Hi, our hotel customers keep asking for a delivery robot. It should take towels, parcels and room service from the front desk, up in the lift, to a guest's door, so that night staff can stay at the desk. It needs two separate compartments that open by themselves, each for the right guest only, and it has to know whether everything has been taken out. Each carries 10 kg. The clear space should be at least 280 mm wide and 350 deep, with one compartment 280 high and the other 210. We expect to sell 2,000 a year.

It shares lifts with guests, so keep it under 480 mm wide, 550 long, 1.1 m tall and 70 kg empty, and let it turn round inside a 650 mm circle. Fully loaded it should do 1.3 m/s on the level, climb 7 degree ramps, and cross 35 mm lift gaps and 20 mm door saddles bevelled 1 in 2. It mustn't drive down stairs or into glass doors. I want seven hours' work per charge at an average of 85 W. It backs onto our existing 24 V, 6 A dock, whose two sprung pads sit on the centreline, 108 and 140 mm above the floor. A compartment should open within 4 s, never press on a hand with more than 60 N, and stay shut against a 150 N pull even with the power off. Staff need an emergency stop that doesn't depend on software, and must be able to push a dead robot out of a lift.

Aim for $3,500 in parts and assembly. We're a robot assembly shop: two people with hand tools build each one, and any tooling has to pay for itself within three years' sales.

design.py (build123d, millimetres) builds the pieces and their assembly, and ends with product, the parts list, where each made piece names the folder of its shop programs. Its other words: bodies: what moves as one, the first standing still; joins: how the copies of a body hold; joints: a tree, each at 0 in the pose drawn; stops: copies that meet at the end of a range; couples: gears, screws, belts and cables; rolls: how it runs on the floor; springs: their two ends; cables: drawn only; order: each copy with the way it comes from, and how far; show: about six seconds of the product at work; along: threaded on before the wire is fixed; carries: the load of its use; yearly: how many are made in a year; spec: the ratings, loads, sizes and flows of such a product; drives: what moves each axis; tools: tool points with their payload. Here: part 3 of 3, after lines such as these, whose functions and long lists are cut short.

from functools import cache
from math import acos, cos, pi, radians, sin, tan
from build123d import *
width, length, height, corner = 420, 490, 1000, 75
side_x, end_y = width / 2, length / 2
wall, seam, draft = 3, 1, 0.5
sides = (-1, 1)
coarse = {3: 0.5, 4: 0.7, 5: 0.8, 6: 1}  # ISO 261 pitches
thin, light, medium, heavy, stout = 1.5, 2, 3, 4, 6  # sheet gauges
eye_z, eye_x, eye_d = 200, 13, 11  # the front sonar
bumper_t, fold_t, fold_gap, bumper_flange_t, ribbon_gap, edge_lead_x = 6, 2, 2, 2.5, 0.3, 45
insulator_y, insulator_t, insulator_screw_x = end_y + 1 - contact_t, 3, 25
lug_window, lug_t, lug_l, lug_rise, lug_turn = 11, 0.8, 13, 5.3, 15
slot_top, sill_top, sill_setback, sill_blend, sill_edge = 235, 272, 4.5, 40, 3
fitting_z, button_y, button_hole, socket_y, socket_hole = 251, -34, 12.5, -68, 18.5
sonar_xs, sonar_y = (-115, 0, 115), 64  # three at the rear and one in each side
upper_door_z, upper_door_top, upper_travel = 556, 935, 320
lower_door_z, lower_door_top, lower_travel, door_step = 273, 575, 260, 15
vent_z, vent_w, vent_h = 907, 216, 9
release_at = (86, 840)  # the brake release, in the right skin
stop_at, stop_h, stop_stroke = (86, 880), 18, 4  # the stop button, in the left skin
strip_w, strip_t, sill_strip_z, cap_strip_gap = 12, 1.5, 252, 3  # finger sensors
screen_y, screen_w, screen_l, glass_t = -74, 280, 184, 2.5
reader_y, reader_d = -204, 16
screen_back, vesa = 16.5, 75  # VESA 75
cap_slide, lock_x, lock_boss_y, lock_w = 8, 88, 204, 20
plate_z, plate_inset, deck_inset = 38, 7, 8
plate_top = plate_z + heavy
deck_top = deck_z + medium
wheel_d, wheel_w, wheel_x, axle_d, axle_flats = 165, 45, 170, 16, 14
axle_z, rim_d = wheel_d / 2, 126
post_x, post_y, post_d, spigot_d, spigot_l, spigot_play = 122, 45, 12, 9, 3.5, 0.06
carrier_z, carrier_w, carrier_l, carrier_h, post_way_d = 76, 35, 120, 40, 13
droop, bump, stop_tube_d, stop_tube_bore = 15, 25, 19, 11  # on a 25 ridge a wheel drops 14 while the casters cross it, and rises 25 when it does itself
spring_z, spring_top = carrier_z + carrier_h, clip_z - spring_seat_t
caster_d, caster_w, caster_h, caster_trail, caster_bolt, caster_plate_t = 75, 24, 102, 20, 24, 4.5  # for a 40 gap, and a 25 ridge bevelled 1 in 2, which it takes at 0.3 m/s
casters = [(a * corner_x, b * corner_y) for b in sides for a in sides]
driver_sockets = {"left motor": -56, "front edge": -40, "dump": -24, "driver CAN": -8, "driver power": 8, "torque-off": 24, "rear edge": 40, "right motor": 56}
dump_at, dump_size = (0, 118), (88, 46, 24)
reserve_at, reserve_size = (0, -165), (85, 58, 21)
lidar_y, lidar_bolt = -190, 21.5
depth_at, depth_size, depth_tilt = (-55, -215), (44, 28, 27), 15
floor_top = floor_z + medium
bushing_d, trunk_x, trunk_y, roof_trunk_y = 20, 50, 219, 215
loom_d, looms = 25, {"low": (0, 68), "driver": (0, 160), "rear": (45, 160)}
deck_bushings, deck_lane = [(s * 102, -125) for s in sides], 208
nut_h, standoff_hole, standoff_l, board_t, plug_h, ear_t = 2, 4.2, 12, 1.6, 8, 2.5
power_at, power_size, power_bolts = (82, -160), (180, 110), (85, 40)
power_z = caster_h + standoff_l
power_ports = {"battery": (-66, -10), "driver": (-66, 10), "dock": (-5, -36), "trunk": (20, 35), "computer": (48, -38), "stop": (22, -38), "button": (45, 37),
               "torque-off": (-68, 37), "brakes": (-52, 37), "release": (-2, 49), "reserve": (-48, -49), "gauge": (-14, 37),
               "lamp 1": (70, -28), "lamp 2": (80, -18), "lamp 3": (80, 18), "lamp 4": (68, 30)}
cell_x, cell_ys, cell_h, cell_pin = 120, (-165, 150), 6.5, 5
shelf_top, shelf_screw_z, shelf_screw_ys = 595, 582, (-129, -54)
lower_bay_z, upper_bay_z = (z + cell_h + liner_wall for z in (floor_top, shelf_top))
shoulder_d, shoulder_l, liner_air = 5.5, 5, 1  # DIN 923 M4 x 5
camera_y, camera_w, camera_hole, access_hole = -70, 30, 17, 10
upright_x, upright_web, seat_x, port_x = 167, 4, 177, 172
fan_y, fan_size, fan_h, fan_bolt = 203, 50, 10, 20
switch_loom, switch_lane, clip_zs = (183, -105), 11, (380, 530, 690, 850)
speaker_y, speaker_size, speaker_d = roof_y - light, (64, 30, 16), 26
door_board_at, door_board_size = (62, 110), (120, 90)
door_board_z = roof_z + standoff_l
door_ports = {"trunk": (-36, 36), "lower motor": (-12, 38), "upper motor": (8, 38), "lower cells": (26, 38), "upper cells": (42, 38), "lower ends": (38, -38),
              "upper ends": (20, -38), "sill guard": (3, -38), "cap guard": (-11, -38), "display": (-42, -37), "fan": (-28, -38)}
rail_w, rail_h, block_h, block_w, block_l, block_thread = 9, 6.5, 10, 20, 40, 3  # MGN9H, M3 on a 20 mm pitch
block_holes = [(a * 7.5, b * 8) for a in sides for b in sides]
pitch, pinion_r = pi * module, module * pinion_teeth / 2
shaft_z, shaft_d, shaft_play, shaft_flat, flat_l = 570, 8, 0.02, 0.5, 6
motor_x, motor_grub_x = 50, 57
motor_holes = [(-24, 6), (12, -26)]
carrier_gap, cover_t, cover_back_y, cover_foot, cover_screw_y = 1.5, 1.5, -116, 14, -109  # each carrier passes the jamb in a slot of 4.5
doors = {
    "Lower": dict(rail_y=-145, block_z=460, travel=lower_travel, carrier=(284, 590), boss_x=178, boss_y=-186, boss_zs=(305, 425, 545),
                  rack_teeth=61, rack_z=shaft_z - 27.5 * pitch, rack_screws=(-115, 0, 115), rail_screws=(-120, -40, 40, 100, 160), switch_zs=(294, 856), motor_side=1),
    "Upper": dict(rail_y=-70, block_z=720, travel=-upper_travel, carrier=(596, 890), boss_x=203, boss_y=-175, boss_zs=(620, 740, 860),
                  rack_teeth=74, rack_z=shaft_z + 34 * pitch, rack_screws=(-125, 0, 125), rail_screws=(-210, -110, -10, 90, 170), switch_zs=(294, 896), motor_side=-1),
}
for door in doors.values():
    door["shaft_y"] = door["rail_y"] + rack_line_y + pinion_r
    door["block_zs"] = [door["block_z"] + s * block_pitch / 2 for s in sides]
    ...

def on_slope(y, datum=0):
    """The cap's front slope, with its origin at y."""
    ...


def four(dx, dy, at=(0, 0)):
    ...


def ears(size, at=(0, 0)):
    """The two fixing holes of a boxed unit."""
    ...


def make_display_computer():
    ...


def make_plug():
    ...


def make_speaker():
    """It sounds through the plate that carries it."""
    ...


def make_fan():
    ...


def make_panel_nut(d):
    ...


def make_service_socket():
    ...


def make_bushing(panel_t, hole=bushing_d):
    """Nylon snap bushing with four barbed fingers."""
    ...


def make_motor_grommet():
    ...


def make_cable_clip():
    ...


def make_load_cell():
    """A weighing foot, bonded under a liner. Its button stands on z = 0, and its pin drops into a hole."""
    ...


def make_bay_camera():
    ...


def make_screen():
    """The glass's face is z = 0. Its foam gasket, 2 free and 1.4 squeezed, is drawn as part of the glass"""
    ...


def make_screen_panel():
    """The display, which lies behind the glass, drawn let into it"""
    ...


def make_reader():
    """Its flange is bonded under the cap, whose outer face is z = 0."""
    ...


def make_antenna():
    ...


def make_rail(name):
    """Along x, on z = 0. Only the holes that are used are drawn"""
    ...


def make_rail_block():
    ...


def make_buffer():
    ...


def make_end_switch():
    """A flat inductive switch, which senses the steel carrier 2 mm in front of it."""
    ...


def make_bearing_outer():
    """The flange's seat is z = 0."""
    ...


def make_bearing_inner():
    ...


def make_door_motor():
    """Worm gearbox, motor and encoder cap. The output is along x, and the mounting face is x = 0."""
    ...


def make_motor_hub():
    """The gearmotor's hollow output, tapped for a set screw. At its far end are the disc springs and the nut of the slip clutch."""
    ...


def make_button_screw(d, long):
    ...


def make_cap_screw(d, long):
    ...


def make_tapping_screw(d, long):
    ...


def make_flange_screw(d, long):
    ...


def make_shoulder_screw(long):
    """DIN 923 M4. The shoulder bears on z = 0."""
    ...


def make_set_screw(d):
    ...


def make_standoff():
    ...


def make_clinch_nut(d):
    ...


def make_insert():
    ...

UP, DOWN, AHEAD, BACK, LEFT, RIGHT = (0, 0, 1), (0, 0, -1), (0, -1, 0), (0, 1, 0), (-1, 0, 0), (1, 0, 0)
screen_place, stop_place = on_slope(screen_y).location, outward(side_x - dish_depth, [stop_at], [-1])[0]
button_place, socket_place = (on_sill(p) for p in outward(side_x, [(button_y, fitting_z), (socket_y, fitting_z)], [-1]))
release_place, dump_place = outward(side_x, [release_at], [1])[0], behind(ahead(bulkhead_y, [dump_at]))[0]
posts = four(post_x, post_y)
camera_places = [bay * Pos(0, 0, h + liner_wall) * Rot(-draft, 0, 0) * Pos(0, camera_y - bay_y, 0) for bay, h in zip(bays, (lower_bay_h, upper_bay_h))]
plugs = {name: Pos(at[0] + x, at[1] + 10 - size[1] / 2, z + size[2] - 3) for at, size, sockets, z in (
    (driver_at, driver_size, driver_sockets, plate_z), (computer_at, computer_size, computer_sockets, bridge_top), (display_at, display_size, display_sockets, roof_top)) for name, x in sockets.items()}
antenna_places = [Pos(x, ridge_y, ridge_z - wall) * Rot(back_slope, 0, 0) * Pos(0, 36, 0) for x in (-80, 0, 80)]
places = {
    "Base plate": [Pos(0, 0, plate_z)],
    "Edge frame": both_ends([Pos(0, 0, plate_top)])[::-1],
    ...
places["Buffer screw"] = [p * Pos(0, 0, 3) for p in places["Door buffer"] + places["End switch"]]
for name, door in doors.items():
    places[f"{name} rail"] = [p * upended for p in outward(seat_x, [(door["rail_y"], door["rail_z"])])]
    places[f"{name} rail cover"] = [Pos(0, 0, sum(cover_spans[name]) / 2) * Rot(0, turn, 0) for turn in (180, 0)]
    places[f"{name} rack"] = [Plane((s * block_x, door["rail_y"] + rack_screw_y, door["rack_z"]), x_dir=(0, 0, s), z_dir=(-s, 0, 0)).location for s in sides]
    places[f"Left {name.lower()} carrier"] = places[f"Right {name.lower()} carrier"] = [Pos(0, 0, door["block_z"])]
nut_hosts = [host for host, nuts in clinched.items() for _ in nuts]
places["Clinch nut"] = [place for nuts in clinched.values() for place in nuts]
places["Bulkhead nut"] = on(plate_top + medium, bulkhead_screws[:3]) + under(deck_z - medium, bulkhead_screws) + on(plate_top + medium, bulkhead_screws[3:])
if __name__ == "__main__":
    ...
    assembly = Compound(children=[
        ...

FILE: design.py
        *[place * make_panel_nut(12) for place in places["Release button nut"]],  # Release button nut
        *[place * make_service_socket() for place in places["Service socket"]],  # Service socket
        *[place * make_panel_nut(18) for place in places["Service socket nut"]],  # Service socket nut
        *[place * make_load_cell() for place in places["Load cell"]],  # Load cell
        *[place * make_bay_camera() for place in places["Bay camera"]],  # Bay camera
        *[place * make_door_motor() for place in places["Door motor"]],  # Door motor
        *[place * make_motor_hub() for place in places["Door motor hub"]],  # Door motor hub
        *[place * make_motor_grommet() for place in places["Motor grommet"]],  # Motor grommet
        *[place * make_bearing_outer() for place in places["Shaft bearing outer"]],  # Shaft bearing outer
        *[place * make_bearing_inner() for place in places["Shaft bearing inner"]],  # Shaft bearing inner
        *[place * make_rail("Lower") for place in places["Lower rail"]],  # Lower rail
        *[place * make_rail("Upper") for place in places["Upper rail"]],  # Upper rail
        *[place * make_rail_block() for place in places["Rail block"]],  # Rail block
        *[place * make_buffer() for place in places["Door buffer"]],  # Door buffer
        *[place * make_end_switch() for place in places["End switch"]],  # End switch
        *[place * make_display_computer() for place in places["Display computer"]],  # Display computer
        *[place * make_speaker() for place in places["Speaker"]],  # Speaker
        *[place * make_fan() for place in places["Fan"]],  # Fan
        *[place * make_screen() for place in places["Touchscreen"]],  # Touchscreen
        *[place * make_screen_panel() for place in places["Screen panel"]],  # Screen panel
        *[place * make_reader() for place in places["Fingerprint reader"]],  # Fingerprint reader
        *[place * make_antenna() for place in places["Antenna"]],  # Antenna
        *[place * make_bushing(medium) for place in places["Cable bushing"]],  # Cable bushing
        *[place * make_bushing(medium, loom_d) for place in places["Loom bushing"]],  # Loom bushing
        *[place * make_bushing(light) for place in places["Shelf bushing"]],  # Shelf bushing
        *[place * make_cable_clip() for place in places["Cable clip"]],  # Cable clip
        *[place * make_bushing(light) for place in places["Roof bushing"]],  # Roof bushing
        *[place * make_plug() for place in places["Plug"]],  # Plug
        *[place * make_standoff() for place in places["Standoff"]],  # Standoff
        *[place * make_clinch_nut(4) for place in places["Clinch nut"]],  # Clinch nut
        *[place * make_clinch_nut(5) for place in places["Bulkhead nut"]],  # Bulkhead nut
        *[place * make_insert() for place in places["Cap insert"]],  # Cap insert
        *[place * make_shoulder_screw(2.5) for place in places["Cap stud"]],  # Cap stud
        *[place * make_set_screw(4) for place in places["Hub set screw"]],  # Hub set screw
        *[place * make_set_screw(3) for place in places["Set screw"]],  # Set screw
        *[place * make_button_screw(3, 5) for place in places["Drop sensor screw"]],  # Drop sensor screw
        *[place * make_button_screw(4, 12) for place in places["Strap screw"]],  # Strap screw
        *[place * make_button_screw(4, 8) for place in places["Hatch screw"]],  # Hatch screw
        *[place * make_shoulder_screw(shoulder_l) for place in places["Bumper screw"]],  # Bumper screw
        *[place * make_button_screw(3, 8) for place in places["Reserve screw"]],  # Reserve screw
        *[place * make_button_screw(4, 6) for place in places["Resistor screw"]],  # Resistor screw
        *[place * make_button_screw(3, 8) for place in places["Camera screw"]],  # Camera screw
        *[place * make_button_screw(3, 6) for place in places["Cover screw"]],  # Cover screw
        *[place * make_button_screw(6, 12) for place in places["Foot screw"]],  # Foot screw
        *[place * make_flange_screw(6, 10) for place in places["Spigot screw"]],  # Spigot screw
        *[place * make_cap_screw(6, 25) for place in places["Axle screw"]],  # Axle screw
        *[place * make_button_screw(6, 10) for place in places["Caster screw"]],  # Caster screw
        *[place * make_button_screw(6, 10) for place in places["Bridge screw"]],  # Bridge screw
        *[place * make_button_screw(6, 16) for place in places["Leg screw"]],  # Leg screw
        *[place * make_button_screw(4, 8) for place in places["Unit screw"]],  # Unit screw
        *[place * make_button_screw(3, 6) for place in places["Board screw"]],  # Board screw
        *[place * make_button_screw(5, 10) for place in places["Bulkhead screw"]],  # Bulkhead screw
        *[place * make_button_screw(4, 8) for place in places["Guard screw"]],  # Guard screw
        *[place * make_button_screw(3, 8) for place in places["Lidar screw"]],  # Lidar screw
        *[place * make_button_screw(6, 12) for place in places["Post screw"]],  # Post screw
        *[place * make_button_screw(6, 12) for place in places["Pillar screw"]],  # Pillar screw
        *[place * make_tapping_screw(2.9, 9.5) for place in places["Boss screw"]],  # Boss screw
        *[place * make_button_screw(3, 8) for place in places["Contact screw"]],  # Contact screw
        *[place * make_button_screw(3, 6) for place in places["Lug screw"]],  # Lug screw
        *[place * make_button_screw(4, 8) for place in places["Shell screw"]],  # Shell screw
        *[place * make_button_screw(3, 6) for place in places["Sill screw"]],  # Sill screw
        *[place * make_button_screw(5, 12) for place in places["Upright screw"]],  # Upright screw
        *[place * make_shoulder_screw(shoulder_l) for place in places["Motor screw"]],  # Motor screw
        *[place * make_button_screw(4, 6) for place in places["Motor bracket screw"]],  # Motor bracket screw
        *[place * make_button_screw(4, 8) for place in places["Shelf screw"]],  # Shelf screw
        *[place * make_button_screw(4, 8) for place in places["Skin rail screw"]],  # Skin rail screw
        *[place * make_shoulder_screw(shoulder_l) for place in places["Liner screw"]],  # Liner screw
        *[place * make_button_screw(4, 8) for place in places["Brace screw"]],  # Brace screw
        *[place * make_cap_screw(3, 10) for place in places["Rail screw"]],  # Rail screw
        *[place * make_cap_screw(3, 10) for place in places["Buffer screw"]],  # Buffer screw
        *[place * make_button_screw(3, 4) for place in places["Block screw"]],  # Block screw
        *[place * make_tapping_screw(2.9, 9.5) for place in places["Rack screw"]],  # Rack screw
        *[place * make_tapping_screw(3.5, 13) for place in places["Door screw"]],  # Door screw
        *[place * make_button_screw(4, 16) for place in places["Fan screw"]],  # Fan screw
        *[place * make_button_screw(4, 8) for place in places["Skin screw"]],  # Skin screw
        *[place * make_button_screw(4, 6) for place in places["Screen screw"]],  # Screen screw
        *[place * make_button_screw(4, 8) for place in places["Cap screw"]],  # Cap screw
        *[place * make_button_screw(4, 6) for place in places["Lock screw"]],  # Lock screw
    ])

# The product

STEEL, GALVANISED, ALLOY, PROFILE = "mild steel S235", "galvanised steel DX51D", "aluminium 6061-T6", "aluminium 6063-T6"
WHITE, GREY, DARK, BLACK, ZINC, RUBBER, ANODISED = "#eeedee plastic", "light grey plastic", "black plastic", "black paint", "zinc steel", "black rubber", "black anodised aluminium"
HUB_MOTOR = "6.5 inch hub servo motor 24 V 150 W, 7 N m rated, 14 N m peak, with bearings, encoder, tyre, and a spring-applied brake that holds 8 N m and slips at 6.5"
GEARMOTOR = "DC gear motor with self-locking worm, 24 V 15 W, 30:1, 100 rpm, 0.7 N m, hollow shaft with a 2.5 N m slip clutch, with encoder"
CASTER = "swivel castor 75 mm, 50 kg"
STOP = "emergency stop button 22 mm, latching, key release, 2 NC, 24 V 3 A"
BEARING = "flanged ball bearing F688-2RS 8 x 16 x 5"
GUIDE = "linear ball guide rail MGN9H"
FINGER_STRIP = "flexible self-adhesive capacitive anti-pinch sensor strip 3.3 V"
SCREEN = "10.1 inch touchscreen module with gasket, 5 V 4 W"
hands = ("left", "right")
caster_names = [f"{end} {hand} caster" for end in ("front", "rear") for hand in hands]


def made(material, finish):
    return {"material": material, "finish": finish}


def bought(name, grams, finish=DARK, material="plastic", **more):
    return {"bought": name, "grams": grams, "finish": finish, "material": material, **more}

def tapped(d, points, z0, z1):
    return [{"male": False, "d": d, "pitch": coarse[d], "from": [x, y, z0], "to": [x, y, z1]} for x, y in points]


def barrel(d, z0, z1, male):
    return [{"male": male, "d": d, "pitch": 1, "from": [0, 0, z0], "to": [0, 0, z1]}]


def special_screw(name, grams, d, long):
    return bought(name, grams, ZINC, "steel", threads=[{"male": True, "d": d, "pitch": coarse[d], "from": [0, 0, 0], "to": [0, 0, -long]}])


def copies(*names, part=0, of=1):
    """All copies of these pieces, or one of so many equal parts of them."""
    return [f"{name}-{k + 1}" for name in names for k in range(len(places[name])) if k * of // len(places[name]) == part]


def some(name, first, last):
    return [f"{name}-{k}" for k in range(first, last + 1)]


# Every machine screw and set screw goes in with a thread-locking patch
pieces = {
    "Base plate": made(STEEL, BLACK),
    "Edge frame": made(STEEL, BLACK),
    "Bulkhead": made(STEEL, BLACK),
    "Caster bridge": made(STEEL, BLACK),
    "Bridge leg": made(ALLOY, "aluminium"),
    "Wheel guard": made(GALVANISED, ZINC),
    "Deck": made(STEEL, BLACK),
    "Driver hatch": made(GALVANISED, ZINC),
    "Battery strap": made(GALVANISED, ZINC),
    "Battery pad": made("foam", RUBBER),
    "Suspension post": made("hardened shaft steel", "steel"),
    "Droop stop": made("rubber NR", RUBBER),
    "Bump stop": made("rubber NR", RUBBER),
    "Suspension spring": made("spring steel", "blackened steel"),
    "Wheel carrier": made(ALLOY, "aluminium"),
    "Axle cap": made(ALLOY, "aluminium"),
    "Pillar": made(ALLOY, ANODISED),
    "Front shell": made("PC-ABS", WHITE),
    "Rear shell": made("PC-ABS", WHITE),
    "Shell bracket": made(GALVANISED, ZINC),
    "Light diffuser": made("PC", "#b4bcc8 plastic"),
    "Contact insulator": made("acetal (POM)", DARK),
    "Charging contact": made("brass C360", "nickel"),
    "Bumper strip": made("rubber EPDM", RUBBER),
    "Bumper clamp": made(GALVANISED, ZINC),
    "Floor plate": made(STEEL, BLACK),
    "Sill": made("ABS", WHITE),
    "Left upright": made(PROFILE, ANODISED),
    "Right upright": made(PROFILE, ANODISED),
    "Rear upright": made(PROFILE, ANODISED),
    "Lower rail cover": made(PROFILE, ANODISED),
    "Upper rail cover": made(PROFILE, ANODISED),
    "Shelf": made(GALVANISED, ZINC),
    "Roof": made(GALVANISED, ZINC),
    "Lower liner": made("ABS", GREY),
    "Upper liner": made("ABS", GREY),
    "Bay lip": made("ABS", GREY),
    "Left skin rail": made(GALVANISED, ZINC),
    "Right skin rail": made(GALVANISED, ZINC),
    "Motor bracket": made(GALVANISED, ZINC),
    "Door shaft": made("stainless steel 303", "stainless steel"),
    "Pinion": made("free-cutting steel 11SMnPb30", "blackened steel"),
    "Lower rack": made("acetal (POM)", WHITE),
    "Upper rack": made("acetal (POM)", WHITE),
    "Left lower carrier": made("steel DC01", BLACK),
    "Right lower carrier": made("steel DC01", BLACK),
    "Left upper carrier": made("steel DC01", BLACK),
    "Right upper carrier": made("steel DC01", BLACK),
    "Lower door": made("ABS", WHITE),
    "Upper door": made("ABS", WHITE),
    "Left skin": made("ABS", WHITE),
    "Right skin": made("ABS", WHITE),
    "Rear skin": made("ABS", WHITE),
    "Top cap": made("ABS", WHITE),
    "Screen bracket": made(GALVANISED, ZINC),
    "Rear brace": made(GALVANISED, ZINC),
    "Cap bracket": made(GALVANISED, ZINC),
    "Power board": made("FR4", "green"),
    "Door board": made("FR4", "green"),
    "Lamp board": made("FR4", "white"),
    "Hub stator": bought(HUB_MOTOR, 2000, "steel", "steel"),
    "Hub rotor": bought(HUB_MOTOR, 1350, "aluminium", "aluminium"),
    "Tyre": bought(HUB_MOTOR, 430, RUBBER, "rubber"),
    "Carrier bush": bought("sealed linear ball bearing LM12LUU 12 x 21 x 57", 80, "steel", "steel"),
    "Spring seat": bought("large washer ISO 7093 M12", 22, ZINC, "steel"),
    "Spring clip": {"bought": "DIN6799 10"},
    "Caster plate": bought(CASTER, 190, ZINC, "steel"),
    "Caster fork": bought(CASTER, 155, ZINC, "steel"),
    "Caster wheel": bought(CASTER, 115, "dark grey plastic", "polyurethane"),
    "Battery": bought("LiFePO4 battery pack 24 V 25 Ah with BMS protection, thermistor, charge switch and CAN gauge", 6000, "#24457a plastic"),
    "Battery plug": bought("keyed angled battery plug, 2 poles of 40 A and 2 signal pins", 12, "yellow plastic"),
    "Ring lug": bought("crimp ring lug M3, 1.5 mm2", 1, "tin", "copper"),
    "Bumper switch": bought("pressure-sensitive ribbon switch 24 V, self-adhesive", 20, RUBBER, "rubber"),
    "Wheel driver": bought("two-channel hub servo driver 24 V, 15 A rated and 30 A peak a channel, CAN, with a 31 V 12 A brake chopper, a brake output, a torque-off input and two limit inputs", 430, "black paint", "aluminium"),
    "Dump resistor": bought("aluminium-housed braking resistor 3.3 ohm 100 W, with leads", 120, "aluminium", "aluminium"),
    "Reserve battery": bought("battery box with three 9 V alkaline blocks 6LR61, 27 V, with fuse and lead", 180, threads=tapped(3, ears(reserve_size), 0, 6)),
    "Navigation computer": bought("fanless ARM navigation computer with IMU, 12 V 15 W", 550, "aluminium", "aluminium"),
    "Lidar": bought("scanning lidar 25 m, 5 V 2 W", 115, threads=tapped(3, four(lidar_bolt, lidar_bolt), 0, 6)),
    "Depth camera": bought("stereo depth camera module, 90 x 70 degree lenses tilted up, 5 V 1.5 W", 35, threads=tapped(3, ears(depth_size), 0, 6)),
    "Sonar": bought("ultrasonic range sensor 3 m, 5 V 0.1 W", 10),
    "Drop sensor": bought("multi-zone time-of-flight drop sensor, 45 x 24 degrees, 4 m, 5 V 0.4 W", 10),
    "Finger sensor": bought(FINGER_STRIP, 14),
    "Cap finger sensor": bought(FINGER_STRIP, 14),
    "Stop switch": bought(STOP, 25, threads=barrel(22, 0, -12, True)),
    "Stop button": bought(STOP, 10, "#8a2630 plastic"),
    "Stop switch nut": bought("panel nut M22 x 1", 3, threads=barrel(22, 3, 0, False)),
    "Power button": bought("latching push button switch 12 mm, 24 V 2 A", 8, "dark grey paint", "steel", threads=barrel(12, 0, -12, True)),
    "Power button nut": bought("panel nut M12 x 1", 2, ZINC, "steel", threads=barrel(12, 3, 0, False)),
    "Release button": bought("momentary push button switch 12 mm, 36 V 2 A", 6, WHITE, threads=barrel(12, 0, -12, True)),
    "Release button nut": bought("panel nut M12 x 1", 2, ZINC, "steel", threads=barrel(12, 3, 0, False)),
    "Service socket": bought("USB panel socket 5 V", 8, "grey plastic", threads=barrel(18, 0, -12, True)),
    "Service socket nut": bought("panel nut M18 x 1", 2, threads=barrel(18, 3, 0, False)),
    "Load cell": bought("half-bridge load cell foot 10 kg, 3.3 V", 18, ZINC, "steel"),
    "Bay camera": bought("USB camera module with LED lamp, 5 V 1 W", 12),
    "Door motor": bought(GEARMOTOR, 360, ZINC, "steel", threads=[{"male": False, "d": 4, "pitch": coarse[4], "from": [0, y, z], "to": [-8, y, z]} for y, z in motor_holes]),
    "Door motor hub": bought(GEARMOTOR, 55, "steel", "steel", threads=tapped(4, [(motor_grub_x - motor_x, 0)], -8, -shaft_d / 2)),
    "Motor grommet": bought("rubber motor-mount grommet for a 9.5 mm hole in 2 mm sheet", 0.5, RUBBER, "rubber"),
    "Shaft bearing outer": bought(BEARING, 3, "steel", "steel"),
    "Shaft bearing inner": bought(BEARING, 1.5, "steel", "steel"),
    "Lower rail": bought(GUIDE, 110, "steel", "steel"),
    "Upper rail": bought(GUIDE, 137, "steel", "steel"),
    "Rail block": bought(GUIDE, 26, "steel", "steel", threads=tapped(3, [(x, y) for y, x in block_holes], block_h, block_h - block_thread)),
    "Door buffer": bought("rubber buffer 10 x 8 with moulded-in washer", 1, RUBBER, "rubber"),
    "End switch": bought("flat inductive proximity sensor 24 V, NPN, 3 mm range", 5),
    "Display computer": bought("ARM display computer with 4G, Wi-Fi and audio, 5 V 6 W", 180, "aluminium", "aluminium"),
    "Speaker": bought("boxed speaker 4 ohm 3 W", 35),
    "Fan": bought("fan 50 x 10, 5 V 1 W", 18),
    "Touchscreen": bought(SCREEN, 480, "black paint", "glass", threads=tapped(4, four(vesa / 2, vesa / 2), -screen_back, 6 - screen_back)),
    "Screen panel": bought(SCREEN, 70, "#9cc3ea paint", "glass"),
    "Fingerprint reader": bought("capacitive fingerprint reader 3.3 V", 6),
    "Antenna": bought("self-adhesive antenna", 2),
    "Cable bushing": bought("nylon grommet for a 20 mm hole in 3 mm sheet", 1),
    "Loom bushing": bought("nylon grommet for a 25 mm hole in 3 mm sheet", 1.5),
    "Shelf bushing": bought("nylon grommet for a 20 mm hole in 2 mm sheet", 1),
    "Cable clip": bought("self-adhesive nylon cable clip 2.5 mm", 0.3),
    "Roof bushing": bought("nylon grommet for a 20 mm hole in 2 mm sheet", 1),
    "Plug": bought("keyed crimp plug", 2, WHITE),
    "Standoff": {"bought": "STANDOFF M3x12"},
    "Clinch nut": {"bought": "CLINCH M4"},
    "Bulkhead nut": {"bought": "CLINCH M5"},
    "Cap insert": {"bought": "INSERT M4x8"},
    "Cap stud": special_screw("shoulder screw DIN 923 M4 x 2.5", 2, 4, 6),
    "Hub set screw": {"bought": "ISO4026 M4x5"},
    "Set screw": {"bought": "ISO4026 M3x5"},
    "Drop sensor screw": {"bought": "ISO7380 M3x5"},
    "Strap screw": {"bought": "ISO7380 M4x12"},
    "Hatch screw": {"bought": "ISO7380 M4x8"},
    "Bumper screw": special_screw("shoulder screw DIN 923 M4 x 5", 2.5, 4, 6),
    "Reserve screw": {"bought": "ISO7380 M3x8"},
    "Resistor screw": {"bought": "ISO7380 M4x6"},
    "Camera screw": {"bought": "ISO7380 M3x8"},
    "Cover screw": {"bought": "ISO7380 M3x6"},
    "Foot screw": {"bought": "ISO7380 M6x12"},
    "Spigot screw": special_screw("flanged button head screw M6 x 10", 4, 6, 10),
    "Axle screw": {"bought": "ISO4762 M6x25"},  # tightened crosswise to 5 N m, as the cap bridges a hollow axle
    "Caster screw": {"bought": "ISO7380 M6x10"},
    "Bridge screw": {"bought": "ISO7380 M6x10"},
    "Leg screw": {"bought": "ISO7380 M6x16"},
    "Unit screw": {"bought": "ISO7380 M4x8"},
    "Board screw": {"bought": "ISO7380 M3x6"},
    "Bulkhead screw": {"bought": "ISO7380 M5x10"},
    "Guard screw": {"bought": "ISO7380 M4x8"},
    "Lidar screw": {"bought": "ISO7380 M3x8"},
    "Post screw": {"bought": "ISO7380 M6x12"},
    "Pillar screw": {"bought": "ISO7380 M6x12"},
    "Boss screw": {"bought": "TAPPING 2.9x9.5"},
    "Contact screw": {"bought": "ISO7380 M3x8"},
    "Lug screw": {"bought": "ISO7380 M3x6"},
    "Shell screw": {"bought": "ISO7380 M4x8", "finish": "blackened steel"},
    "Sill screw": {"bought": "ISO7380 M3x6"},
    "Upright screw": {"bought": "ISO7380 M5x12"},
    "Motor screw": special_screw("shoulder screw DIN 923 M4 x 5", 2.5, 4, 6),
    "Motor bracket screw": {"bought": "ISO7380 M4x6"},
    "Shelf screw": {"bought": "ISO7380 M4x8"},
    "Skin rail screw": {"bought": "ISO7380 M4x8"},
    "Liner screw": special_screw("shoulder screw DIN 923 M4 x 5", 2.5, 4, 6),
    "Brace screw": {"bought": "ISO7380 M4x8"},
    "Rail screw": {"bought": "ISO4762 M3x10"},
    "Buffer screw": {"bought": "ISO4762 M3x10"},
    "Block screw": {"bought": "ISO7380 M3x4"},
    "Rack screw": {"bought": "TAPPING 2.9x9.5"},
    "Door screw": {"bought": "TAPPING 3.5x13"},
    "Fan screw": {"bought": "ISO7380 M4x16"},
    "Skin screw": {"bought": "ISO7380 M4x8"},
    "Screen screw": {"bought": "ISO7380 M4x6"},
    "Cap screw": {"bought": "ISO7380 M4x8"},
    "Lock screw": {"bought": "ISO7380 M4x6"},
}
for name, piece in pieces.items():
    if "bought" not in piece:
        piece["folder"] = name.lower().replace(" ", "_")

bodies, joints, stops, couples, drives, springs = {"frame": []}, [], [], [], [], []


def joint(name, kind, parent, members, at, axis, **more):
    bodies[name] = members
    joints.append({"name": name, "type": kind, "on": parent, "moves": name, "at": at, "axis": axis, **more})


# Speeds: 1.5 m/s on the level; 0.6 on a ramp, which map and IMU tell; 0.08 backward and within 150 of an obstacle, from which it stops within the bumper's stroke.
# Brakes: loaded on 7 degrees a wheel needs 4.4 N m and holds 8. A loaded emergency stop, with 0.1 s of delay, takes 790 on the level and 520 down that ramp.
# Tipping: empty, the casters carry 320 N, and a pair lifts at 54 N m. A stop gives 51, and a start, which the driver
# keeps to 5 N m a wheel until the load cells feel a load, 39. Beyond that the springs stiffen faster (254 N m/rad) than the weight leans over (218).
for k, (hand, s) in enumerate(zip(hands, sides)):
    suspension, wheel, carrier = f"{hand} suspension", f"{hand} wheel", f"Wheel carrier-{k + 1}"
    joint(suspension, "slide", "frame", copies("Wheel carrier", "Carrier bush", "Axle cap", "Axle screw", "Hub stator", part=k, of=2), [s * post_x, post_y, axle_z], UP, range=[-droop, bump])
    joint(wheel, "hinge", suspension, copies("Hub rotor", "Tyre", part=k, of=2), [s * wheel_x, 0, axle_z], [1, 0, 0])
    stops += [{"joint": suspension, "at": -droop, "between": [carrier, f"Droop stop-{2 * k + 1}"]}, {"joint": suspension, "at": bump, "between": [f"Carrier bush-{2 * k + 1}", f"Bump stop-{2 * k + 1}"]}]
    springs += [{"copy": f"Suspension spring-{n + 1}", "from": ["frame", [*posts[n], spring_top]], "to": [suspension, [*posts[n], spring_z]]} for n in (2 * k, 2 * k + 1)]
    drives.append({"joint": wheel, "by": copies("Hub stator", "Hub rotor", part=k, of=2), "rated": 7, "peak": 14, "speed": 1044, "brake": True})

for k, (name, (x, y)) in enumerate(zip(caster_names, casters), 1):
    joint(f"{name} swivel", "hinge", "frame", [f"Caster fork-{k}"], [x, y, caster_h - 13], UP)
    joint(f"{name} wheel", "hinge", f"{name} swivel", [f"Caster wheel-{k}"], [x, y + caster_trail, caster_d / 2], [1, 0, 0])

for k, (name, door) in enumerate(doors.items()):
    slide, shaft, span = f"{name.lower()} door", f"{name.lower()} door shaft", sorted((0, door["travel"]))
    hung = copies(f"{name} door", f"Left {name.lower()} carrier", f"Right {name.lower()} carrier", f"{name} rack")
    joint(slide, "slide", "frame", hung + copies("Rail block", "Block screw", "Rack screw", "Door screw", part=k, of=2), [seat_x + 4, door["rail_y"], door["block_z"]], UP, range=span)
    joint(shaft, "hinge", "frame", copies("Door shaft", "Door motor hub", "Pinion", "Shaft bearing inner", "Hub set screw", "Set screw", part=k, of=2), [0, door["shaft_y"], shaft_z], [1, 0, 0])
    couples.append({"follows": shaft, "drive": slide, "ratio": -1 / radians(pinion_r), "between": [f"Pinion-{2 * k + 2}", f"{name} rack-2"]})
    stops += [{"joint": slide, "at": at, "between": [f"Rail block-{4 * k + n}", f"Door buffer-{4 * k + n}"]} for n, at in enumerate(span, 1)]
    # The bridge's current limit keeps the door's push to 50 N, its weight included on the way down. A finger sensor or a slowing encoder turns it back.
    # It creeps over the last 40. The clutch slips at 185 N: fingers can't pull a shut door open, but without power two hands can push back the edge of an open one.
    # The motor has no brake: its worm locks itself
    drives.append({"joint": slide, "by": copies("Door motor", "Door motor hub", part=k, of=2), "rated": 50, "peak": 50, "speed": 140, "brake": True})

# The button latches inside its switch; staff free it with a key, which is left out
joint("stop button", "slide", "frame", ["Stop button-1"], list(stop_place.position), RIGHT, range=[0, stop_stroke], holds_by=["Stop button-1", "Stop switch-1"])


def join(members, hosts, how):
    """Joins each copy to its host; the copies are shared evenly among the hosts."""
    return [[member, hosts[k * len(hosts) // len(members)], how] for k, member in enumerate(members)]


joins = [
    *join(copies("Edge frame"), copies("Base plate"), "weld"),  # MIG: fillets inside, and along the wells a seam that is ground flush
    *join(copies("Carrier bush"), copies("Wheel carrier"), "glue"),
    *join(copies("Droop stop"), copies("Suspension post"), "press"),
    *join(copies("Bump stop"), copies("Suspension post"), "press"),
    *join(copies("Battery pad"), ["Caster bridge-2", "Bulkhead-2"], "glue"),
    *join(copies("Bumper strip", "Bumper switch"), copies("Base plate"), "glue"),  # the bumper's bond only holds it until its clamps are on
    *join(copies("Clinch nut"), nut_hosts, "press"),  # nuts and standoffs are clinched: the sheet flows into a knurled undercut
    *join(copies("Bulkhead nut"), copies("Bulkhead"), "press"),
    *join(some("Standoff", 1, 5), ["Caster bridge-1"], "press"),
    *join(some("Standoff", 6, 9), copies("Roof"), "press"),
    *join(copies("Loom bushing"), ["Bulkhead-1"] * 3 + ["Bulkhead-2"], "snap"),
    *join(some("Cable bushing", 1, 2), copies("Deck"), "snap"),
    *join(some("Cable bushing", 3, 4), copies("Floor plate"), "snap"),
    *join(copies("Shelf bushing"), copies("Shelf"), "snap"),
    *join(copies("Cable clip"), copies("Right upright"), "glue"),
    *join(copies("Roof bushing"), copies("Roof"), "snap"),
    *join(some("Plug", 1, 8), copies("Wheel driver"), "press"),  # plugs latch in their sockets, and are all drawn one size
    *join(some("Plug", 9, 16), copies("Navigation computer"), "press"),
    *join(some("Plug", 17, 23), copies("Display computer"), "press"),
    *join(copies("Battery plug"), copies("Battery"), "press"),
    # The sonars, finger sensors, bay cameras, load cells and antennas are stuck on with adhesive tape, which is left out
    *join(copies("Light diffuser"), copies("Front shell", "Rear shell"), "glue"),
    *join(["Sonar-6"], copies("Front shell"), "glue"),
    *join(some("Sonar", 1, 5), copies("Sill"), "glue"),
    *join(copies("Finger sensor", "Cap finger sensor"), copies("Sill", "Top cap"), "glue"),
    *join(copies("Load cell"), copies("Lower liner", "Upper liner"), "glue"),
    *join(copies("Load cell"), copies("Floor plate", "Shelf"), "rests"),
    *join(copies("Bay lip"), copies("Lower liner", "Upper liner"), "glue"),
    *join(copies("Bay camera"), copies("Lower liner", "Upper liner"), "glue"),
    *join(copies("Shaft bearing outer"), copies("Left upright", "Right upright") * 2, "press"),
    *join(copies("Cap insert"), copies("Top cap"), "press"),  # knurled and set with heat
    *join(copies("Antenna", "Fingerprint reader"), copies("Top cap"), "glue"),
]


def put(members, way=None, travel=60):
    return {"put": members, "from": way, "travel": travel} if way else {"put": members}


def drive_in(members, travel=20):
    """Steps that bring screws and other small parts in along their own axes."""
    ways = {}
    for member in members:
        name, number = member.rsplit("-", 1)
        ways.setdefault(tuple(round(v, 5) + 0 for v in Plane(places[name][int(number) - 1]).z_dir), []).append(member)
    return [put(alike, way, travel) for way, alike in ways.items()]


def group(name, steps, way, travel):
    return [{"group": name, "steps": steps}, put([f"@{name}"], way, travel)]


def with_nuts(host):
    """Steps that clinch its nuts into a sheet piece."""
    return [put([host]), *drive_in([nut for nut, owner in zip(copies("Clinch nut"), nut_hosts) if owner == host], 10)]


def wheel_module(k):
    half = lambda *names: copies(*names, part=k, of=2)
    return group(f"{hands[k]} wheel module", [put(half("Wheel carrier")), put(half("Carrier bush"), UP), put(half("Hub stator", "Hub rotor", "Tyre"), DOWN, 120),
                                              put(half("Axle cap"), DOWN, 100), *drive_in(half("Axle screw"))], UP, 220)


def chassis_end(k, electronics, on_bulkhead):
    half = lambda *names: copies(*names, part=k, of=2)
    steps = [put(half("Caster bridge")), put(half("Bridge leg"), DOWN), *drive_in(half("Leg screw")), *electronics]
    steps += [put(copies("Caster plate", "Caster fork", "Caster wheel", part=n, of=4), DOWN) for n in (2 * k, 2 * k + 1)]
    steps += drive_in(half("Caster screw")) + group(("front bulkhead", "rear bulkhead")[k], [put(half("Bulkhead")), *drive_in(half("Bulkhead nut")), *on_bulkhead], (BACK, AHEAD)[k], 60)
    steps += drive_in(half("Bridge screw"))
    return group(("front end", "rear end")[k], steps, UP, 220)


def dressed_shell(k, fittings):
    half, inside = lambda *names: copies(*names, part=k, of=2), (BACK, AHEAD)[k]
    steps = [put(copies(("Front shell", "Rear shell")[k])), put(half("Light diffuser"), inside, 260), put(half("Lamp board"), inside, 260)]
    steps += group(("front bracket", "rear bracket")[k], with_nuts(f"Shell bracket-{k + 1}"), inside, 260)
    return group(("front cover", "rear cover")[k], steps + drive_in(some("Boss screw", 6 * k + 1, 6 * k + 6)) + fittings, (AHEAD, BACK)[k], 260)


def weighed_bay(k, name, travel):
    """A liner is lowered between the uprights onto its load cells' pins."""
    half = lambda *names: copies(*names, part=k, of=2)
    steps = [put(copies(f"{name} liner")), put(half("Bay lip"), AHEAD), put(half("Bay camera"), UP), put(half("Load cell"), DOWN)]
    return group(f"{name.lower()} bay", steps, UP, travel)


def door_gears(k, name, way_out):
    """The racks are slid in behind the carriers; the pinions then go on the shaft's ends."""
    half = lambda *names: copies(*names, part=k, of=2)
    racks = [{"put": [rack], "path": [*way_out, [s * 60, 0, 0]]} for rack, s in zip(copies(f"{name} rack"), sides)]
    set_screws = [{"put": [grub], "path": [[0, 0, 14], [s * 60, 0, 0]]} for grub, s in zip(half("Set screw"), sides)]
    return [*racks, *drive_in(half("Rack screw")), *drive_in(half("Pinion"), 40), *set_screws]


slope_way = on_slope(0).z_dir
# The cables are laid and plugged as their pieces go in; these steps are left out
order = [
    put(copies("Base plate")),
    put(copies("Edge frame"), UP),  # welded in a jig; the plate is then reamed, tapped and coated
    put(copies("Suspension post"), UP),
    put(copies("Droop stop"), UP, 200),
    *wheel_module(0),
    *wheel_module(1),
    *drive_in(copies("Spigot screw")),  # once the carriers have set the posts' pitch
    put(copies("Suspension spring"), UP, 120),
    put(copies("Bump stop"), UP, 120),
    put(copies("Spring seat"), UP),  # each is held down with 25 N while its clip goes in, so the deck meets no spring
    put(copies("Spring clip"), RIGHT, 25),
    *group("driver", [put(copies("Driver hatch")), put(copies("Wheel driver"), UP), *drive_in(some("Unit screw", 1, 2))], DOWN, 60),
    *drive_in(copies("Hatch screw") + some("Plug", 1, 8)),
    put(copies("Reserve battery"), UP),
    *drive_in(copies("Reserve screw")),
    *chassis_end(0, [put(some("Standoff", 1, 5), DOWN), put(copies("Power board", "Navigation computer"), UP),
                     *drive_in(some("Board screw", 1, 5) + some("Unit screw", 3, 4) + some("Plug", 9, 16))],
                 [*drive_in(some("Loom bushing", 1, 3) + copies("Dump resistor")), *drive_in(copies("Resistor screw"))]),
    *chassis_end(1, [], drive_in(["Loom bushing-4"])),
    *drive_in(copies("Battery pad")),
    *drive_in(some("Bulkhead screw", 1, 6) + copies("Foot screw")),
    *group("left guard", with_nuts("Wheel guard-1"), UP, 200),
    *group("right guard", with_nuts("Wheel guard-2"), UP, 200),
    *drive_in(copies("Guard screw")),
    *group("deck", [put(copies("Deck")), put(copies("Lidar", "Depth camera", "Pillar") + some("Cable bushing", 1, 2), UP), *drive_in(copies("Lidar screw", "Camera screw") + some("Pillar screw", 1, 6))], UP, 60),
    *drive_in(some("Bulkhead screw", 7, 12) + copies("Post screw")),
    *dressed_shell(0, [put(["Sonar-6"], BACK, 260)]),
    put(copies("Battery"), BACK, 160),
    put(copies("Battery strap"), BACK, 160),
    *drive_in(copies("Strap screw", "Battery plug")),
    *dressed_shell(1, [*group("contact block", [put(copies("Contact insulator")), put(copies("Charging contact"), BACK), *drive_in(copies("Contact screw", "Ring lug")),
                                                *drive_in(copies("Lug screw"))], AHEAD, 260),
                       *drive_in(some("Boss screw", 13, 14))]),
    *drive_in(copies("Shell screw")),
    put(["Bumper switch-1"], AHEAD, 260),
    put(["Bumper switch-2"], BACK, 260),
    put(["Bumper strip-1"], DOWN),
    put(["Bumper strip-2"], DOWN),
    put(copies("Bumper clamp"), DOWN),
    *drive_in(copies("Bumper screw")),
    *group("cabinet frame", [
        *with_nuts("Floor plate-1"),
        put(copies("Sill"), UP),
        *[{"put": sonars, "path": [way, [0, 0, -60]]} for sonars, way in ((some("Sonar", 1, 3), [0, -12, 0]), (["Sonar-4"], [12, 0, 0]), (["Sonar-5"], [-12, 0, 0]))],
        {"put": ["Finger sensor-1"], "path": [[0, 12, 0], [0, 0, -60]]},
        put(copies("Drop sensor"), DOWN),
        *drive_in(copies("Power button", "Service socket"), 30),
        {"put": copies("Power button nut", "Service socket nut"), "path": [Plane(button_place).z_dir * -25, [0, 0, -60]]},
        *drive_in(copies("Sill screw", "Drop sensor screw") + some("Cable bushing", 3, 4)),
        put(copies("Left upright", "Right upright", "Rear upright"), UP),
        *drive_in(some("Upright screw", 1, 8))], UP, 80),
    *drive_in(some("Pillar screw", 7, 12)),
    *weighed_bay(0, "Lower", 720),
    *group("shelf", [
        *with_nuts("Motor bracket-1"),
        *drive_in(copies("Motor grommet")),
        *[{"put": copies("Door motor", "Door motor hub", part=k, of=2), "path": [[s * 14, 0, 0], [0, 0, -80]]} for k, s in enumerate(sides)],
        *drive_in(copies("Motor screw")),
        *group("shelf plate", with_nuts("Shelf-1"), UP, 80),
        *drive_in(copies("Motor bracket screw", "Shelf bushing"))], UP, 450),
    *drive_in(copies("Shelf screw")),
    *[put(copies("Shaft bearing outer", "Shaft bearing inner", part=k, of=4), (LEFT, RIGHT)[k % 2]) for k in range(4)],
    put(copies("Door shaft"), RIGHT, 420),
    *drive_in(copies("Hub set screw")),
    *weighed_bay(1, "Upper", 400),
    *drive_in(copies("Liner screw")),
    {"group": "brace", "steps": with_nuts("Rear brace-1")},
    {"put": ["@brace"], "path": [[0, 0, 5], [0, 80, 0]]},
    *drive_in(some("Brace screw", 1, 2)),
    *group("roof", [
        *with_nuts("Roof-1"),
        put(some("Standoff", 6, 9), DOWN),
        put(copies("Door board", "Display computer", "Fan", "Roof bushing"), UP),
        put(copies("Speaker"), AHEAD),
        *drive_in(some("Board screw", 6, 9) + some("Unit screw", 5, 8) + some("Plug", 17, 23) + copies("Fan screw"))], UP, 60),
    *drive_in(some("Upright screw", 9, 16) + some("Brace screw", 3, 4)),
    *drive_in(copies("Cable clip")),
    *[put([rail, *copies("Rail block", part=k, of=4)], (LEFT, RIGHT)[k % 2]) for k, rail in enumerate(copies("Lower rail", "Upper rail"))],
    *drive_in(copies("Rail screw", "Door buffer", "End switch")),
    *drive_in(copies("Buffer screw")),
    *group("lower leaf", [put(copies("Lower door")), put(copies("Left lower carrier", "Right lower carrier"), BACK), *drive_in(some("Door screw", 1, 6))], AHEAD, 220),
    *drive_in(some("Block screw", 1, 16)),
    *door_gears(0, "Lower", [[0, 0, 297]]),
    *[put(copies("Lower rail cover", "Upper rail cover", part=k, of=2), way) for k, way in enumerate((LEFT, RIGHT))],
    *drive_in(copies("Cover screw")),
    put(copies("Left upper carrier"), LEFT),
    put(copies("Right upper carrier"), RIGHT),
    *drive_in(some("Block screw", 17, 32)),
    put(copies("Upper door"), AHEAD, 220),
    *drive_in(some("Door screw", 7, 12)),
    *door_gears(1, "Upper", [[0, 0, 22], [0, 45, 0], [0, 0, -22]]),
    put(copies("Left skin rail"), LEFT),
    put(copies("Right skin rail"), RIGHT),
    *drive_in(copies("Skin rail screw")),
    {"group": "left side", "steps": [put(copies("Left skin")), put(copies("Stop switch", "Stop button"), LEFT, 80), put(copies("Stop switch nut"), RIGHT, 90)]},
    {"group": "right side", "steps": [put(copies("Right skin")), put(copies("Release button"), RIGHT), put(copies("Release button nut"), LEFT, 90)]},
    *[{"put": [skin], "path": [[0, 0, 12], way]} for skin, way in (("Rear skin-1", [0, 60, 0]), ("@left side", [-100, 0, 0]), ("@right side", [100, 0, 0]))],
    *drive_in(copies("Skin screw")),
    {"group": "cap", "steps": [
        put(copies("Top cap")),
        put(copies("Cap insert", "Antenna"), DOWN, 90),
        {"put": ["Cap finger sensor-1"], "path": [[0, 12, 0], [0, 0, -60]]},
        put(copies("Touchscreen", "Screen panel"), slope_way),
        put(copies("Screen bracket", "Fingerprint reader"), -slope_way, 90),
        put(copies("Cap bracket", "Cap stud"), DOWN, 90),
        *drive_in(copies("Screen screw", "Cap screw"))]},
    {"put": ["@cap"], "path": [[0, cap_slide, 0], [0, 0, 100]]},
    *drive_in(copies("Lock screw"), 50),
]


def cable(d, colour, *corners, start="frame"):
    """Straight runs joined by bends of three diameters' radius. Its first end and first bend move with start."""
    spots = [Vector(p) for p in corners]
    ways = [(b - a).normalized() for a, b in zip(spots, spots[1:])]
    marks = [(spots[0], ways[0])]
    for spot, before, after in zip(spots[1:], ways, ways[1:]):
        half = radians(before.get_angle(after)) / 2
        run = max(3 * d * tan(half), d)
        crown = spot + (after - before) * (run / (2 + 2 * cos(half)))
        marks += [(spot - before * run, before), (crown, (before + after).normalized()), (spot + after * run, after)]
    marks.append((spots[-1], ways[-1]))
    return {"d": d, "finish": f"{colour} rubber", "through": [[start if k < 4 else "frame", list(spot), list(way)] for k, (spot, way) in enumerate(marks)]}


def into(x, y, z, over):
    """The last two corners of a lead that comes down into a socket from a height."""
    return (x, y, over), (x, y, z)


def power(port, over, dx=0):
    return into(power_at[0] + power_ports[port][0] + dx, power_at[1] + power_ports[port][1], power_z + board_t, over)


def control(port, over, dx=0):
    return into(door_board_at[0] + door_ports[port][0] + dx, door_board_at[1] + door_ports[port][1], door_board_z + board_t, over)


def plug(name, over, dx=0):
    return into(*(plugs[name] * Pos(dx, 0, plug_h)).position, over)


def loom(name, dx, dz, *ys):
    """A lane through one of the bulkheads' bushings."""
    return [(looms[name][0] + dx, y, looms[name][1] + dz) for y in ys]


def from_rear(dx, dz, last=-118):
    """Under the rear bridge, then over the wheel driver to the power board."""
    return loom("low", dx, dz, 150, 80 + dz / 2) + loom("rear", dx, dz, dz / 2 - 10, last)


def over_deck(s, dx, dy, under_deck):
    """Up through a bushing of the deck, to where a lead turns back under the scan plane."""
    x, y = deck_bushings[s > 0]
    return [(x + dx, y + dy, z) for z in (under_deck, deck_lane - dy / 2)]


def leaving(place, *points):
    """Corners given in a copy's own coordinates."""
    return [(place * Pos(p)).position for p in points]


def duct(s, dx, dy, *zs):
    """A lane through the rear bushings of floor plate and shelf on one side."""
    return [(s * trunk_x + dx, trunk_y + dy, z) for z in zs]


def trunk(s, dx, dy, bottom, top):
    """Up the duct behind the bays and through the roof."""
    return duct(s, dx, dy, bottom, 860) + [(s * trunk_x + dx, roof_trunk_y + dy, z) for z in (900, top)]


def axle_lead(s):
    """Out of the hollow axle, and up in a slack loop that follows the suspension."""
    return [(s * (post_x - carrier_w / 2), 0, axle_z), (s * 85, 0, axle_z), (s * 85, -78, axle_z + 8), (s * 62, -78, 125)]


def lamp_lead(k):
    return leaving(places["Lamp board"][k], (10, 0, -3.4), (24, 0, -3.4))


def rear_lamp_lead(k, dx):
    """Down behind the battery, and in over the caster."""
    plug_end, bend = lamp_lead(k)
    return plug_end, bend, (bend.X, bend.Y, 140), (bend.X, 228, 118), (bend.X, 228, 93), (28 * dx, 200, 93), (6 * dx, 190, 93), *from_rear(dx, 7)


def drop_lead(k, s):
    return leaving(places["Drop sensor"][k], (s * 4, 9, -12), (s * 4, 45, -12))


def edge_lead(e, z):
    """From a bumper's switch, up between the base plate and the shell."""
    return into(edge_lead_x, e * (end_y - plate_inset + 1.6), plate_top, z)[::-1]


def sonar_lead(x, y):
    return (x, end_y - wall - 10.3, fitting_z), (x, y, fitting_z)


def side_sonar_lead(s, dy):
    return (s * (side_x - wall - 10.3), sonar_y + dy, fitting_z), (s * 155, sonar_y + dy, fitting_z)


def strip_lead(inset, x, z):
    """From the back of a finger sensor, whose cover's outside is so far in."""
    y = inset + wall + strip_t + 0.3 - end_y
    return (x, y, z), (x, y + 20, z)


def camera_lead(k):
    return leaving(camera_places[k], (0, camera_w / 2, 2.5), (0, 140, 2.5))


def switch_lead(name, k):
    """From an end switch up the upright's web, through the roof, to the door board."""
    y, z, dx, dy = doors[name]["rail_y"], doors[name]["switch_zs"][k] + 12, 2 * sides[k], -2 * doors[name]["motor_side"]
    x, x1, y1, web = seat_x + 4, switch_loom[0] + dx, switch_loom[1] + dy, upright_x + upright_web + 2.5
    beside_rail = [] if k else [(x, y - 13, z + 22), (web, y - switch_lane, z + 42), (web, y - switch_lane, 880), (x, y - 13, 900)]
    over_cover = [(x1, cover_back_y - 12, 930)] if y < cover_back_y else []
    return cable(2.5, "grey", (x, y, z), (x, y, z + 8), *beside_rail, *over_cover, *into(x1, y1, 961 - dy, 932), (150 + dx, 25, 961 - dy), *control(f"{name.lower()} ends", 978 - dy, dx))


# Supply rails
#   24 V battery, 25 Ah, F1 30 A: to relay K1, and through F4 (5 A) to the switched rail. The dock feeds it 6 A through F2 and two diodes.
#     The pack reports charge, current and temperature on CAN and ends its own charge; a divider tells the computer that the dock is there.
#   24 V switched, 3 A, behind the power button's MOSFET and clamped by a TVS: both converters, the stop circuit, the door rail and the end switches
#   24 V drives, behind K1 (30 A) and a switched precharge: wheel driver, 13 A rated and 25 A peak. What a full pack refuses in braking, the driver's
#     chopper burns in the dump resistor from 31 V on: 290 W at most, 100 J a stop, and 65 W down a ramp
#   24 V doors, F3 3 A, behind a MOSFET that needs both the stop button and the computer's enable: door bridges, 0.64 A each
#   24 V brakes, 0.25 A each: from the driver's brake output, or from the release button, which the pack feeds through F5 (1.1 A), or else the reserve battery
#   12 V 3 A, power board: navigation computer and the four lamp boards; the computer gives 5 V to lidar, depth camera, sonars and drop sensors
#   5 V 5 A, door board, 3.5 A at most: display computer (screen, reader, bay cameras, speaker) and fan; 3.3 V from it for logic, encoders, finger sensors and load cells
# Each hub motor, with its encoder, has one channel of the wheel driver; a bumper switch on each limit input stops travel that way.
# Each door motor has one H-bridge of the door board, which reads its encoder, its two end switches and both finger sensors.
# The stop button works without software: one contact drops K1, and the other takes the supply from the driver's torque-off input and brake output, and
# a second later from the doors. In that second the enable stays on, and the door board, which reads the same contact, backs a moving door off.
# A touch on the screen halts wheels and doors too.
# Before each start the computer reads the drive rail with K1 and the precharge off, and doesn't start if either has stuck.
# While the release button is held the robot can be pushed, be it stopped, switched off or flat.
# Each cable but the two dock leads holds its own return. Cable ties, and the spare length that lets covers and hatch come off, are left out
cables = [
    cable(7, "red", *leaving(places["Battery plug"][0], (4, -6, 14), (4, -98, 14)), *from_rear(-6, 0, -125), *power("battery", 160)),  # battery, 2 x 4 mm2
    cable(3, "green", *leaving(places["Battery plug"][0], (-6, -6, 14), (-6, -88, 14)), *from_rear(0.5, 2.5, -114), *power("gauge", 162.5)),  # its gauge: CAN
    *[cable(3, colour, *leaving(lug, (0, -lug_l, lug_rise), (0, -21, lug_rise)), (s * 5.5, insulator_y - lug_rise, 70), *from_rear(4 + 2.5 * s, -2.5, -122), *power("dock", 157.5, s * 2.5))
      for colour, lug, s in zip(("black", "red"), places["Ring lug"], sides)],  # charging contacts
    cable(6, "orange", *power("driver", 156)[::-1], *loom("driver", 0, -4, -118, -90), *plug("driver power", 156)),  # wheel driver, 2 x 4 mm2
    cable(3.5, "red", *power("torque-off", 164)[::-1], *loom("driver", 7, 4, -107, -85), *plug("torque-off", 164)),  # the driver's torque-off input and brake output
    cable(2, "red", *plug("left motor", 148, -4.5)[::-1], (-40, -60, 150), *loom("driver", -6.5, -4, -80, -112), (-4, -124, 143), (20, -112, 143), *power("brakes", 143, -2.5)),  # brake coils
    cable(2, "red", *plug("right motor", 148, 4.5)[::-1], (40, -60, 148), *loom("driver", 6.5, -4, -80, -110), *power("brakes", 149, 2.5)),
    cable(5, "orange", *leaving(dump_place, (-driver_sockets["dump"], -12, dump_size[2])), *plug("dump", dump_at[1] - 12)),  # dump resistor, 2 x 1.5 mm2
    cable(2.5, "red", (34, reserve_at[1] - reserve_size[1] / 2, 53), *into(34, -230, 140, 53), *power("reserve", 140)),  # reserve battery
    cable(3, "red", *leaving(release_place, (0, 0, -16), (0, 0, -29), (39, 0, -18), (104, 0, -18)), (150, 229.5, release_at[1]), (0, 229.5, release_at[1]), *duct(-1, -0.5, 5.5, release_at[1], 216),
          (0, 224, 216), *into(deck_bushings[1][0] - 5.5, deck_bushings[1][1] + 2, 146, 216), *power("release", 146)),  # release button
    *[cable(6, "black", *axle_lead(s), *plug(f"{hand} motor", 125), start=f"{hand} suspension") for hand, s in zip(hands, sides)],  # motors, encoders and brakes
    cable(3, "green", *plug("driver CAN", 164)[::-1], *loom("driver", -6, 4, -85, -118), *plug("CAN", 166)),  # CAN, wheel driver to computer
    cable(2.5, "grey", *edge_lead(-1, 68), *loom("low", 0, 0, -130, -80), *plug("front edge", 95)),  # bumper switches
    cable(2.5, "grey", *edge_lead(1, 56), *loom("low", 2, -7.5, 150, 72), (36, 45, 90), *plug("rear edge", 90)),
    cable(4, "yellow", *plug("power board", 175)[::-1], (-50, -160, 175), (90, -160, 175), *power("computer", 175)),  # computer: 12 V, CAN, precharge, enable, lamps, and the three sense lines
    cable(3.5, "red", *leaving(stop_place, (-10, 0, -24), (-20, 0, -24), (-36, 0, -5), (-104, 0, -5)), (-150, 229.5, stop_at[1]), *duct(-1, -4.4, 4.8, stop_at[1], 213),
          *into(deck_bushings[0][0] + 2.5, deck_bushings[0][1] - 5.5, 180, 213), *power("stop", 180)),  # stop button, two separate contacts
    cable(3.5, "white", *lamp_lead(0), (-50, -211, 184), (90, -211, 184), *power("lamp 1", 184)),  # lamp boards
    cable(3.5, "white", *lamp_lead(1), *power("lamp 2", 170)),
    cable(3.5, "white", *rear_lamp_lead(2, 3), *power("lamp 3", 167)),
    cable(3.5, "white", *rear_lamp_lead(3, -3), (100, -142, 172), *power("lamp 4", 172)),
    cable(3, "black", (0, lidar_y, deck_top), (0, lidar_y, 180), *plug("lidar", 180)),
    cable(3, "black", *leaving(places["Depth camera"][0], (16, -11, 0), (16, -11, -24)), *plug("depth camera", 172)),
    cable(2.5, "grey", (-20, -237, eye_z), (-31, -237, eye_z), (-31, -232, 164), (-50, -208, 164), (-110, -208, 164), *plug("sonars", 164, 4)),  # front sonar, which finds glass
    cable(2.5, "black", *drop_lead(0, 1), *drop_lead(1, -1)[::-1]),  # drop sensors, on one bus
    cable(2.5, "black", *drop_lead(1, 1), (128, -70, 254), *drop_lead(2, -1)[::-1]),
    cable(2.5, "black", *drop_lead(2, 1), *drop_lead(3, -1)[::-1]),
    cable(2.5, "black", *plug("drop sensors", 176)[::-1], *over_deck(-1, -0.5, 4, 176), (-104, 100, 206), *drop_lead(3, 1)[::-1]),
    cable(5, "black", power("trunk", 135)[1], over_deck(1, 0, 0, 135)[1], *trunk(1, -5, 0.5, deck_lane, 980), *control("trunk", 983)),  # power trunk: 24 V, door supply, stop line, CAN
    cable(4, "black", *plug("data trunk", 170)[::-1], *over_deck(-1, 4.5, 0, 170), *trunk(-1, 4, 1, deck_lane, 980), *plug("display data", 983)),
    *[cable(2.5, "grey", *sonar_lead(a + 8, 209), *sonar_lead(b - 8, 209)[::-1]) for a, b in zip(sonar_xs, sonar_xs[1:])],  # sonars, on one bus
    *[cable(2.5, "grey", *side_sonar_lead(s, -8), *sonar_lead(s * (sonar_xs[-1] + 8), 150)[::-1]) for s in sides],
    cable(2.5, "black", *plug("sonars", 170)[::-1], *over_deck(-1, -5, 1, 170), (-112, 0, deck_lane), *side_sonar_lead(-1, -15)[::-1]),
    cable(3, "black", (-193.7, button_y, fitting_z), (-170, button_y, fitting_z), (-120, -20, 202), (107, -20, 202), *over_deck(1, 5, 3, 160)[::-1], *power("button", 155)),  # power button
    cable(3, "black", (-197.7, socket_y, fitting_z), (-170, socket_y, fitting_z), (-166, -95, 211), *over_deck(-1, -3, -5, 180)[::-1], *plug("service", 180)),  # service socket
    cable(4, "black", *leaving(places["Door motor"][0], (-3.5, -81, -18), (25, -81, -18), (25, 250, -25)), *trunk(1, 0.5, -0.5, 545, 980), *control("lower motor", 980)),  # door motors and encoders
    cable(4, "black", *leaving(places["Door motor"][1], (-17, -86, -18), (-17, -113, -18)), *trunk(1, 5.5, -0.5, 557, 980), *control("upper motor", 980)),
    *[switch_lead(name, k) for name in doors for k in (0, 1)],

    cable(2, "grey", *strip_lead(sill_setback, 60, sill_strip_z + strip_w / 2), (28, 224, 257), *trunk(1, -5.2, 5, 257, 966), (30, 220, 966), (40, 170, 974), *control("sill guard", 974)),  # finger sensors
    cable(2, "grey", *strip_lead(0, 18, 947), (18, -195, 950.5), (18, 20, 950.5), (51, 45, 950.5), (51, 50, 976), *control("cap guard", 976)),
    *[cable(2, "white", (s * cell_x, cell_ys[0] + 17, z + 4), (s * (cell_x + 6), 0, z + 2), (s * cell_x, cell_ys[1] - 17, z + 4)) for z in (floor_top, shelf_top) for s in sides],  # four load cells make a bridge
    *[cable(2, "white", (17 - cell_x, cell_ys[1], z + 4), (0, cell_ys[1] + 6, z + 2), (cell_x - 17, cell_ys[1], z + 4)) for z in (floor_top, shelf_top)],
    *[cable(2, "white", (cell_x, cell_ys[1] + 17, z + 4), (cell_x, 178, z + 4), (85, 185, z + 3), (85, 225, z + 3), *trunk(1, 2 * s, 5.5, z + 3, 964 - 2 * s), (70 + 2 * s, 220, 964 - 2 * s),
            *control(f"{name.lower()} cells", 977 - 2 * s)) for name, z, s in zip(doors, (floor_top, shelf_top), sides)],
    cable(3, "black", *camera_lead(0), *trunk(-1, -5, 1, 531, 980), *plug("lower camera", 980)),
    cable(3, "black", *camera_lead(1), *into(-trunk_x, roof_trunk_y - 4, 980, 935), *plug("upper camera", 980)),
    cable(5, "black", (screen_place * Pos(70, screen_l / 2 - 13.5, -11)).position, (70, 36, 979), (-10, 36, 952), (-70, 36, 985), *plug("screen", 985)),  # the cap's leads let it lift 100
    cable(2.5, "grey", (0, reader_y + 13, 964), (0, -182, 963), (-15, -160, 951), (-15, 22, 951), (-83, 40, 951), (-83, 45, 979), *plug("reader", 979)),
    cable(2.5, "red", (-21, speaker_y - 12, vent_z), *into(-trunk_x, roof_trunk_y + 6.5, 965, vent_z), (-70, 221, 965), *plug("speaker", 980)),
    *[cable(1.2, "black", *leaving(p, (0, 7, -0.8), (0, 68 + 3 * k, -0.8)), (-106 - 3 * k, 135 + 3 * k, 989), *plug("antennas", 985, 3 - 3 * k)) for k, p in enumerate(antenna_places)],
    cable(2, "red", (15, fan_y - fan_size / 2, 953), (15, 52, 953), (34, 52, 976), *control("fan", 976)),
    cable(4, "yellow", *control("display", 980)[::-1], (-6, 85, 980), (-6, 85, 955), (-21, 85, 955)),  # display computer: 5 V, 2 x 1 mm2
]

product = {
    "name": "Hotel delivery robot",
    "yearly": 2000,
    "pieces": pieces,
    "bodies": bodies,
    "joins": joins,
    "joints": joints,
    "stops": stops,
    "couples": couples,
    "drives": drives,
    "springs": springs,
    "cables": cables,
    "order": order,
    "rolls": {"along": AHEAD, "wheels": [[f"{hand} wheel", f"Tyre-{k}"] for k, hand in enumerate(hands, 1)] + [[f"{name} wheel", f"Caster wheel-{k}"] for k, name in enumerate(caster_names, 1)]},
    "tools": [{"on": f"{name} liner-1", "at": [0, 0, z], "payload_kg": 10} for name, z in (("Lower", lower_bay_z), ("Upper", upper_bay_z))],
    "carries": [{"on": ["Lower liner-1"], "newtons": 100}, {"on": ["Upper liner-1"], "newtons": 100}],
    "show": [
        {"move": {"roll": 500}, "seconds": 1.5},
        {"move": {"upper door": -upper_travel}, "light": True, "seconds": 2.3},
        {"move": {"upper door": 0}, "seconds": 2.3},
        {"move": {"lower door": lower_travel}, "seconds": 1.8},
        {"move": {"lower door": 0}, "seconds": 1.8},
        {"move": {"roll": 0}, "seconds": 1.5},
    ],
    "spec": {"size": [width, length, height], "grams": 63000, "volts": 24, "watts": 85, "run_hours": 7},
}
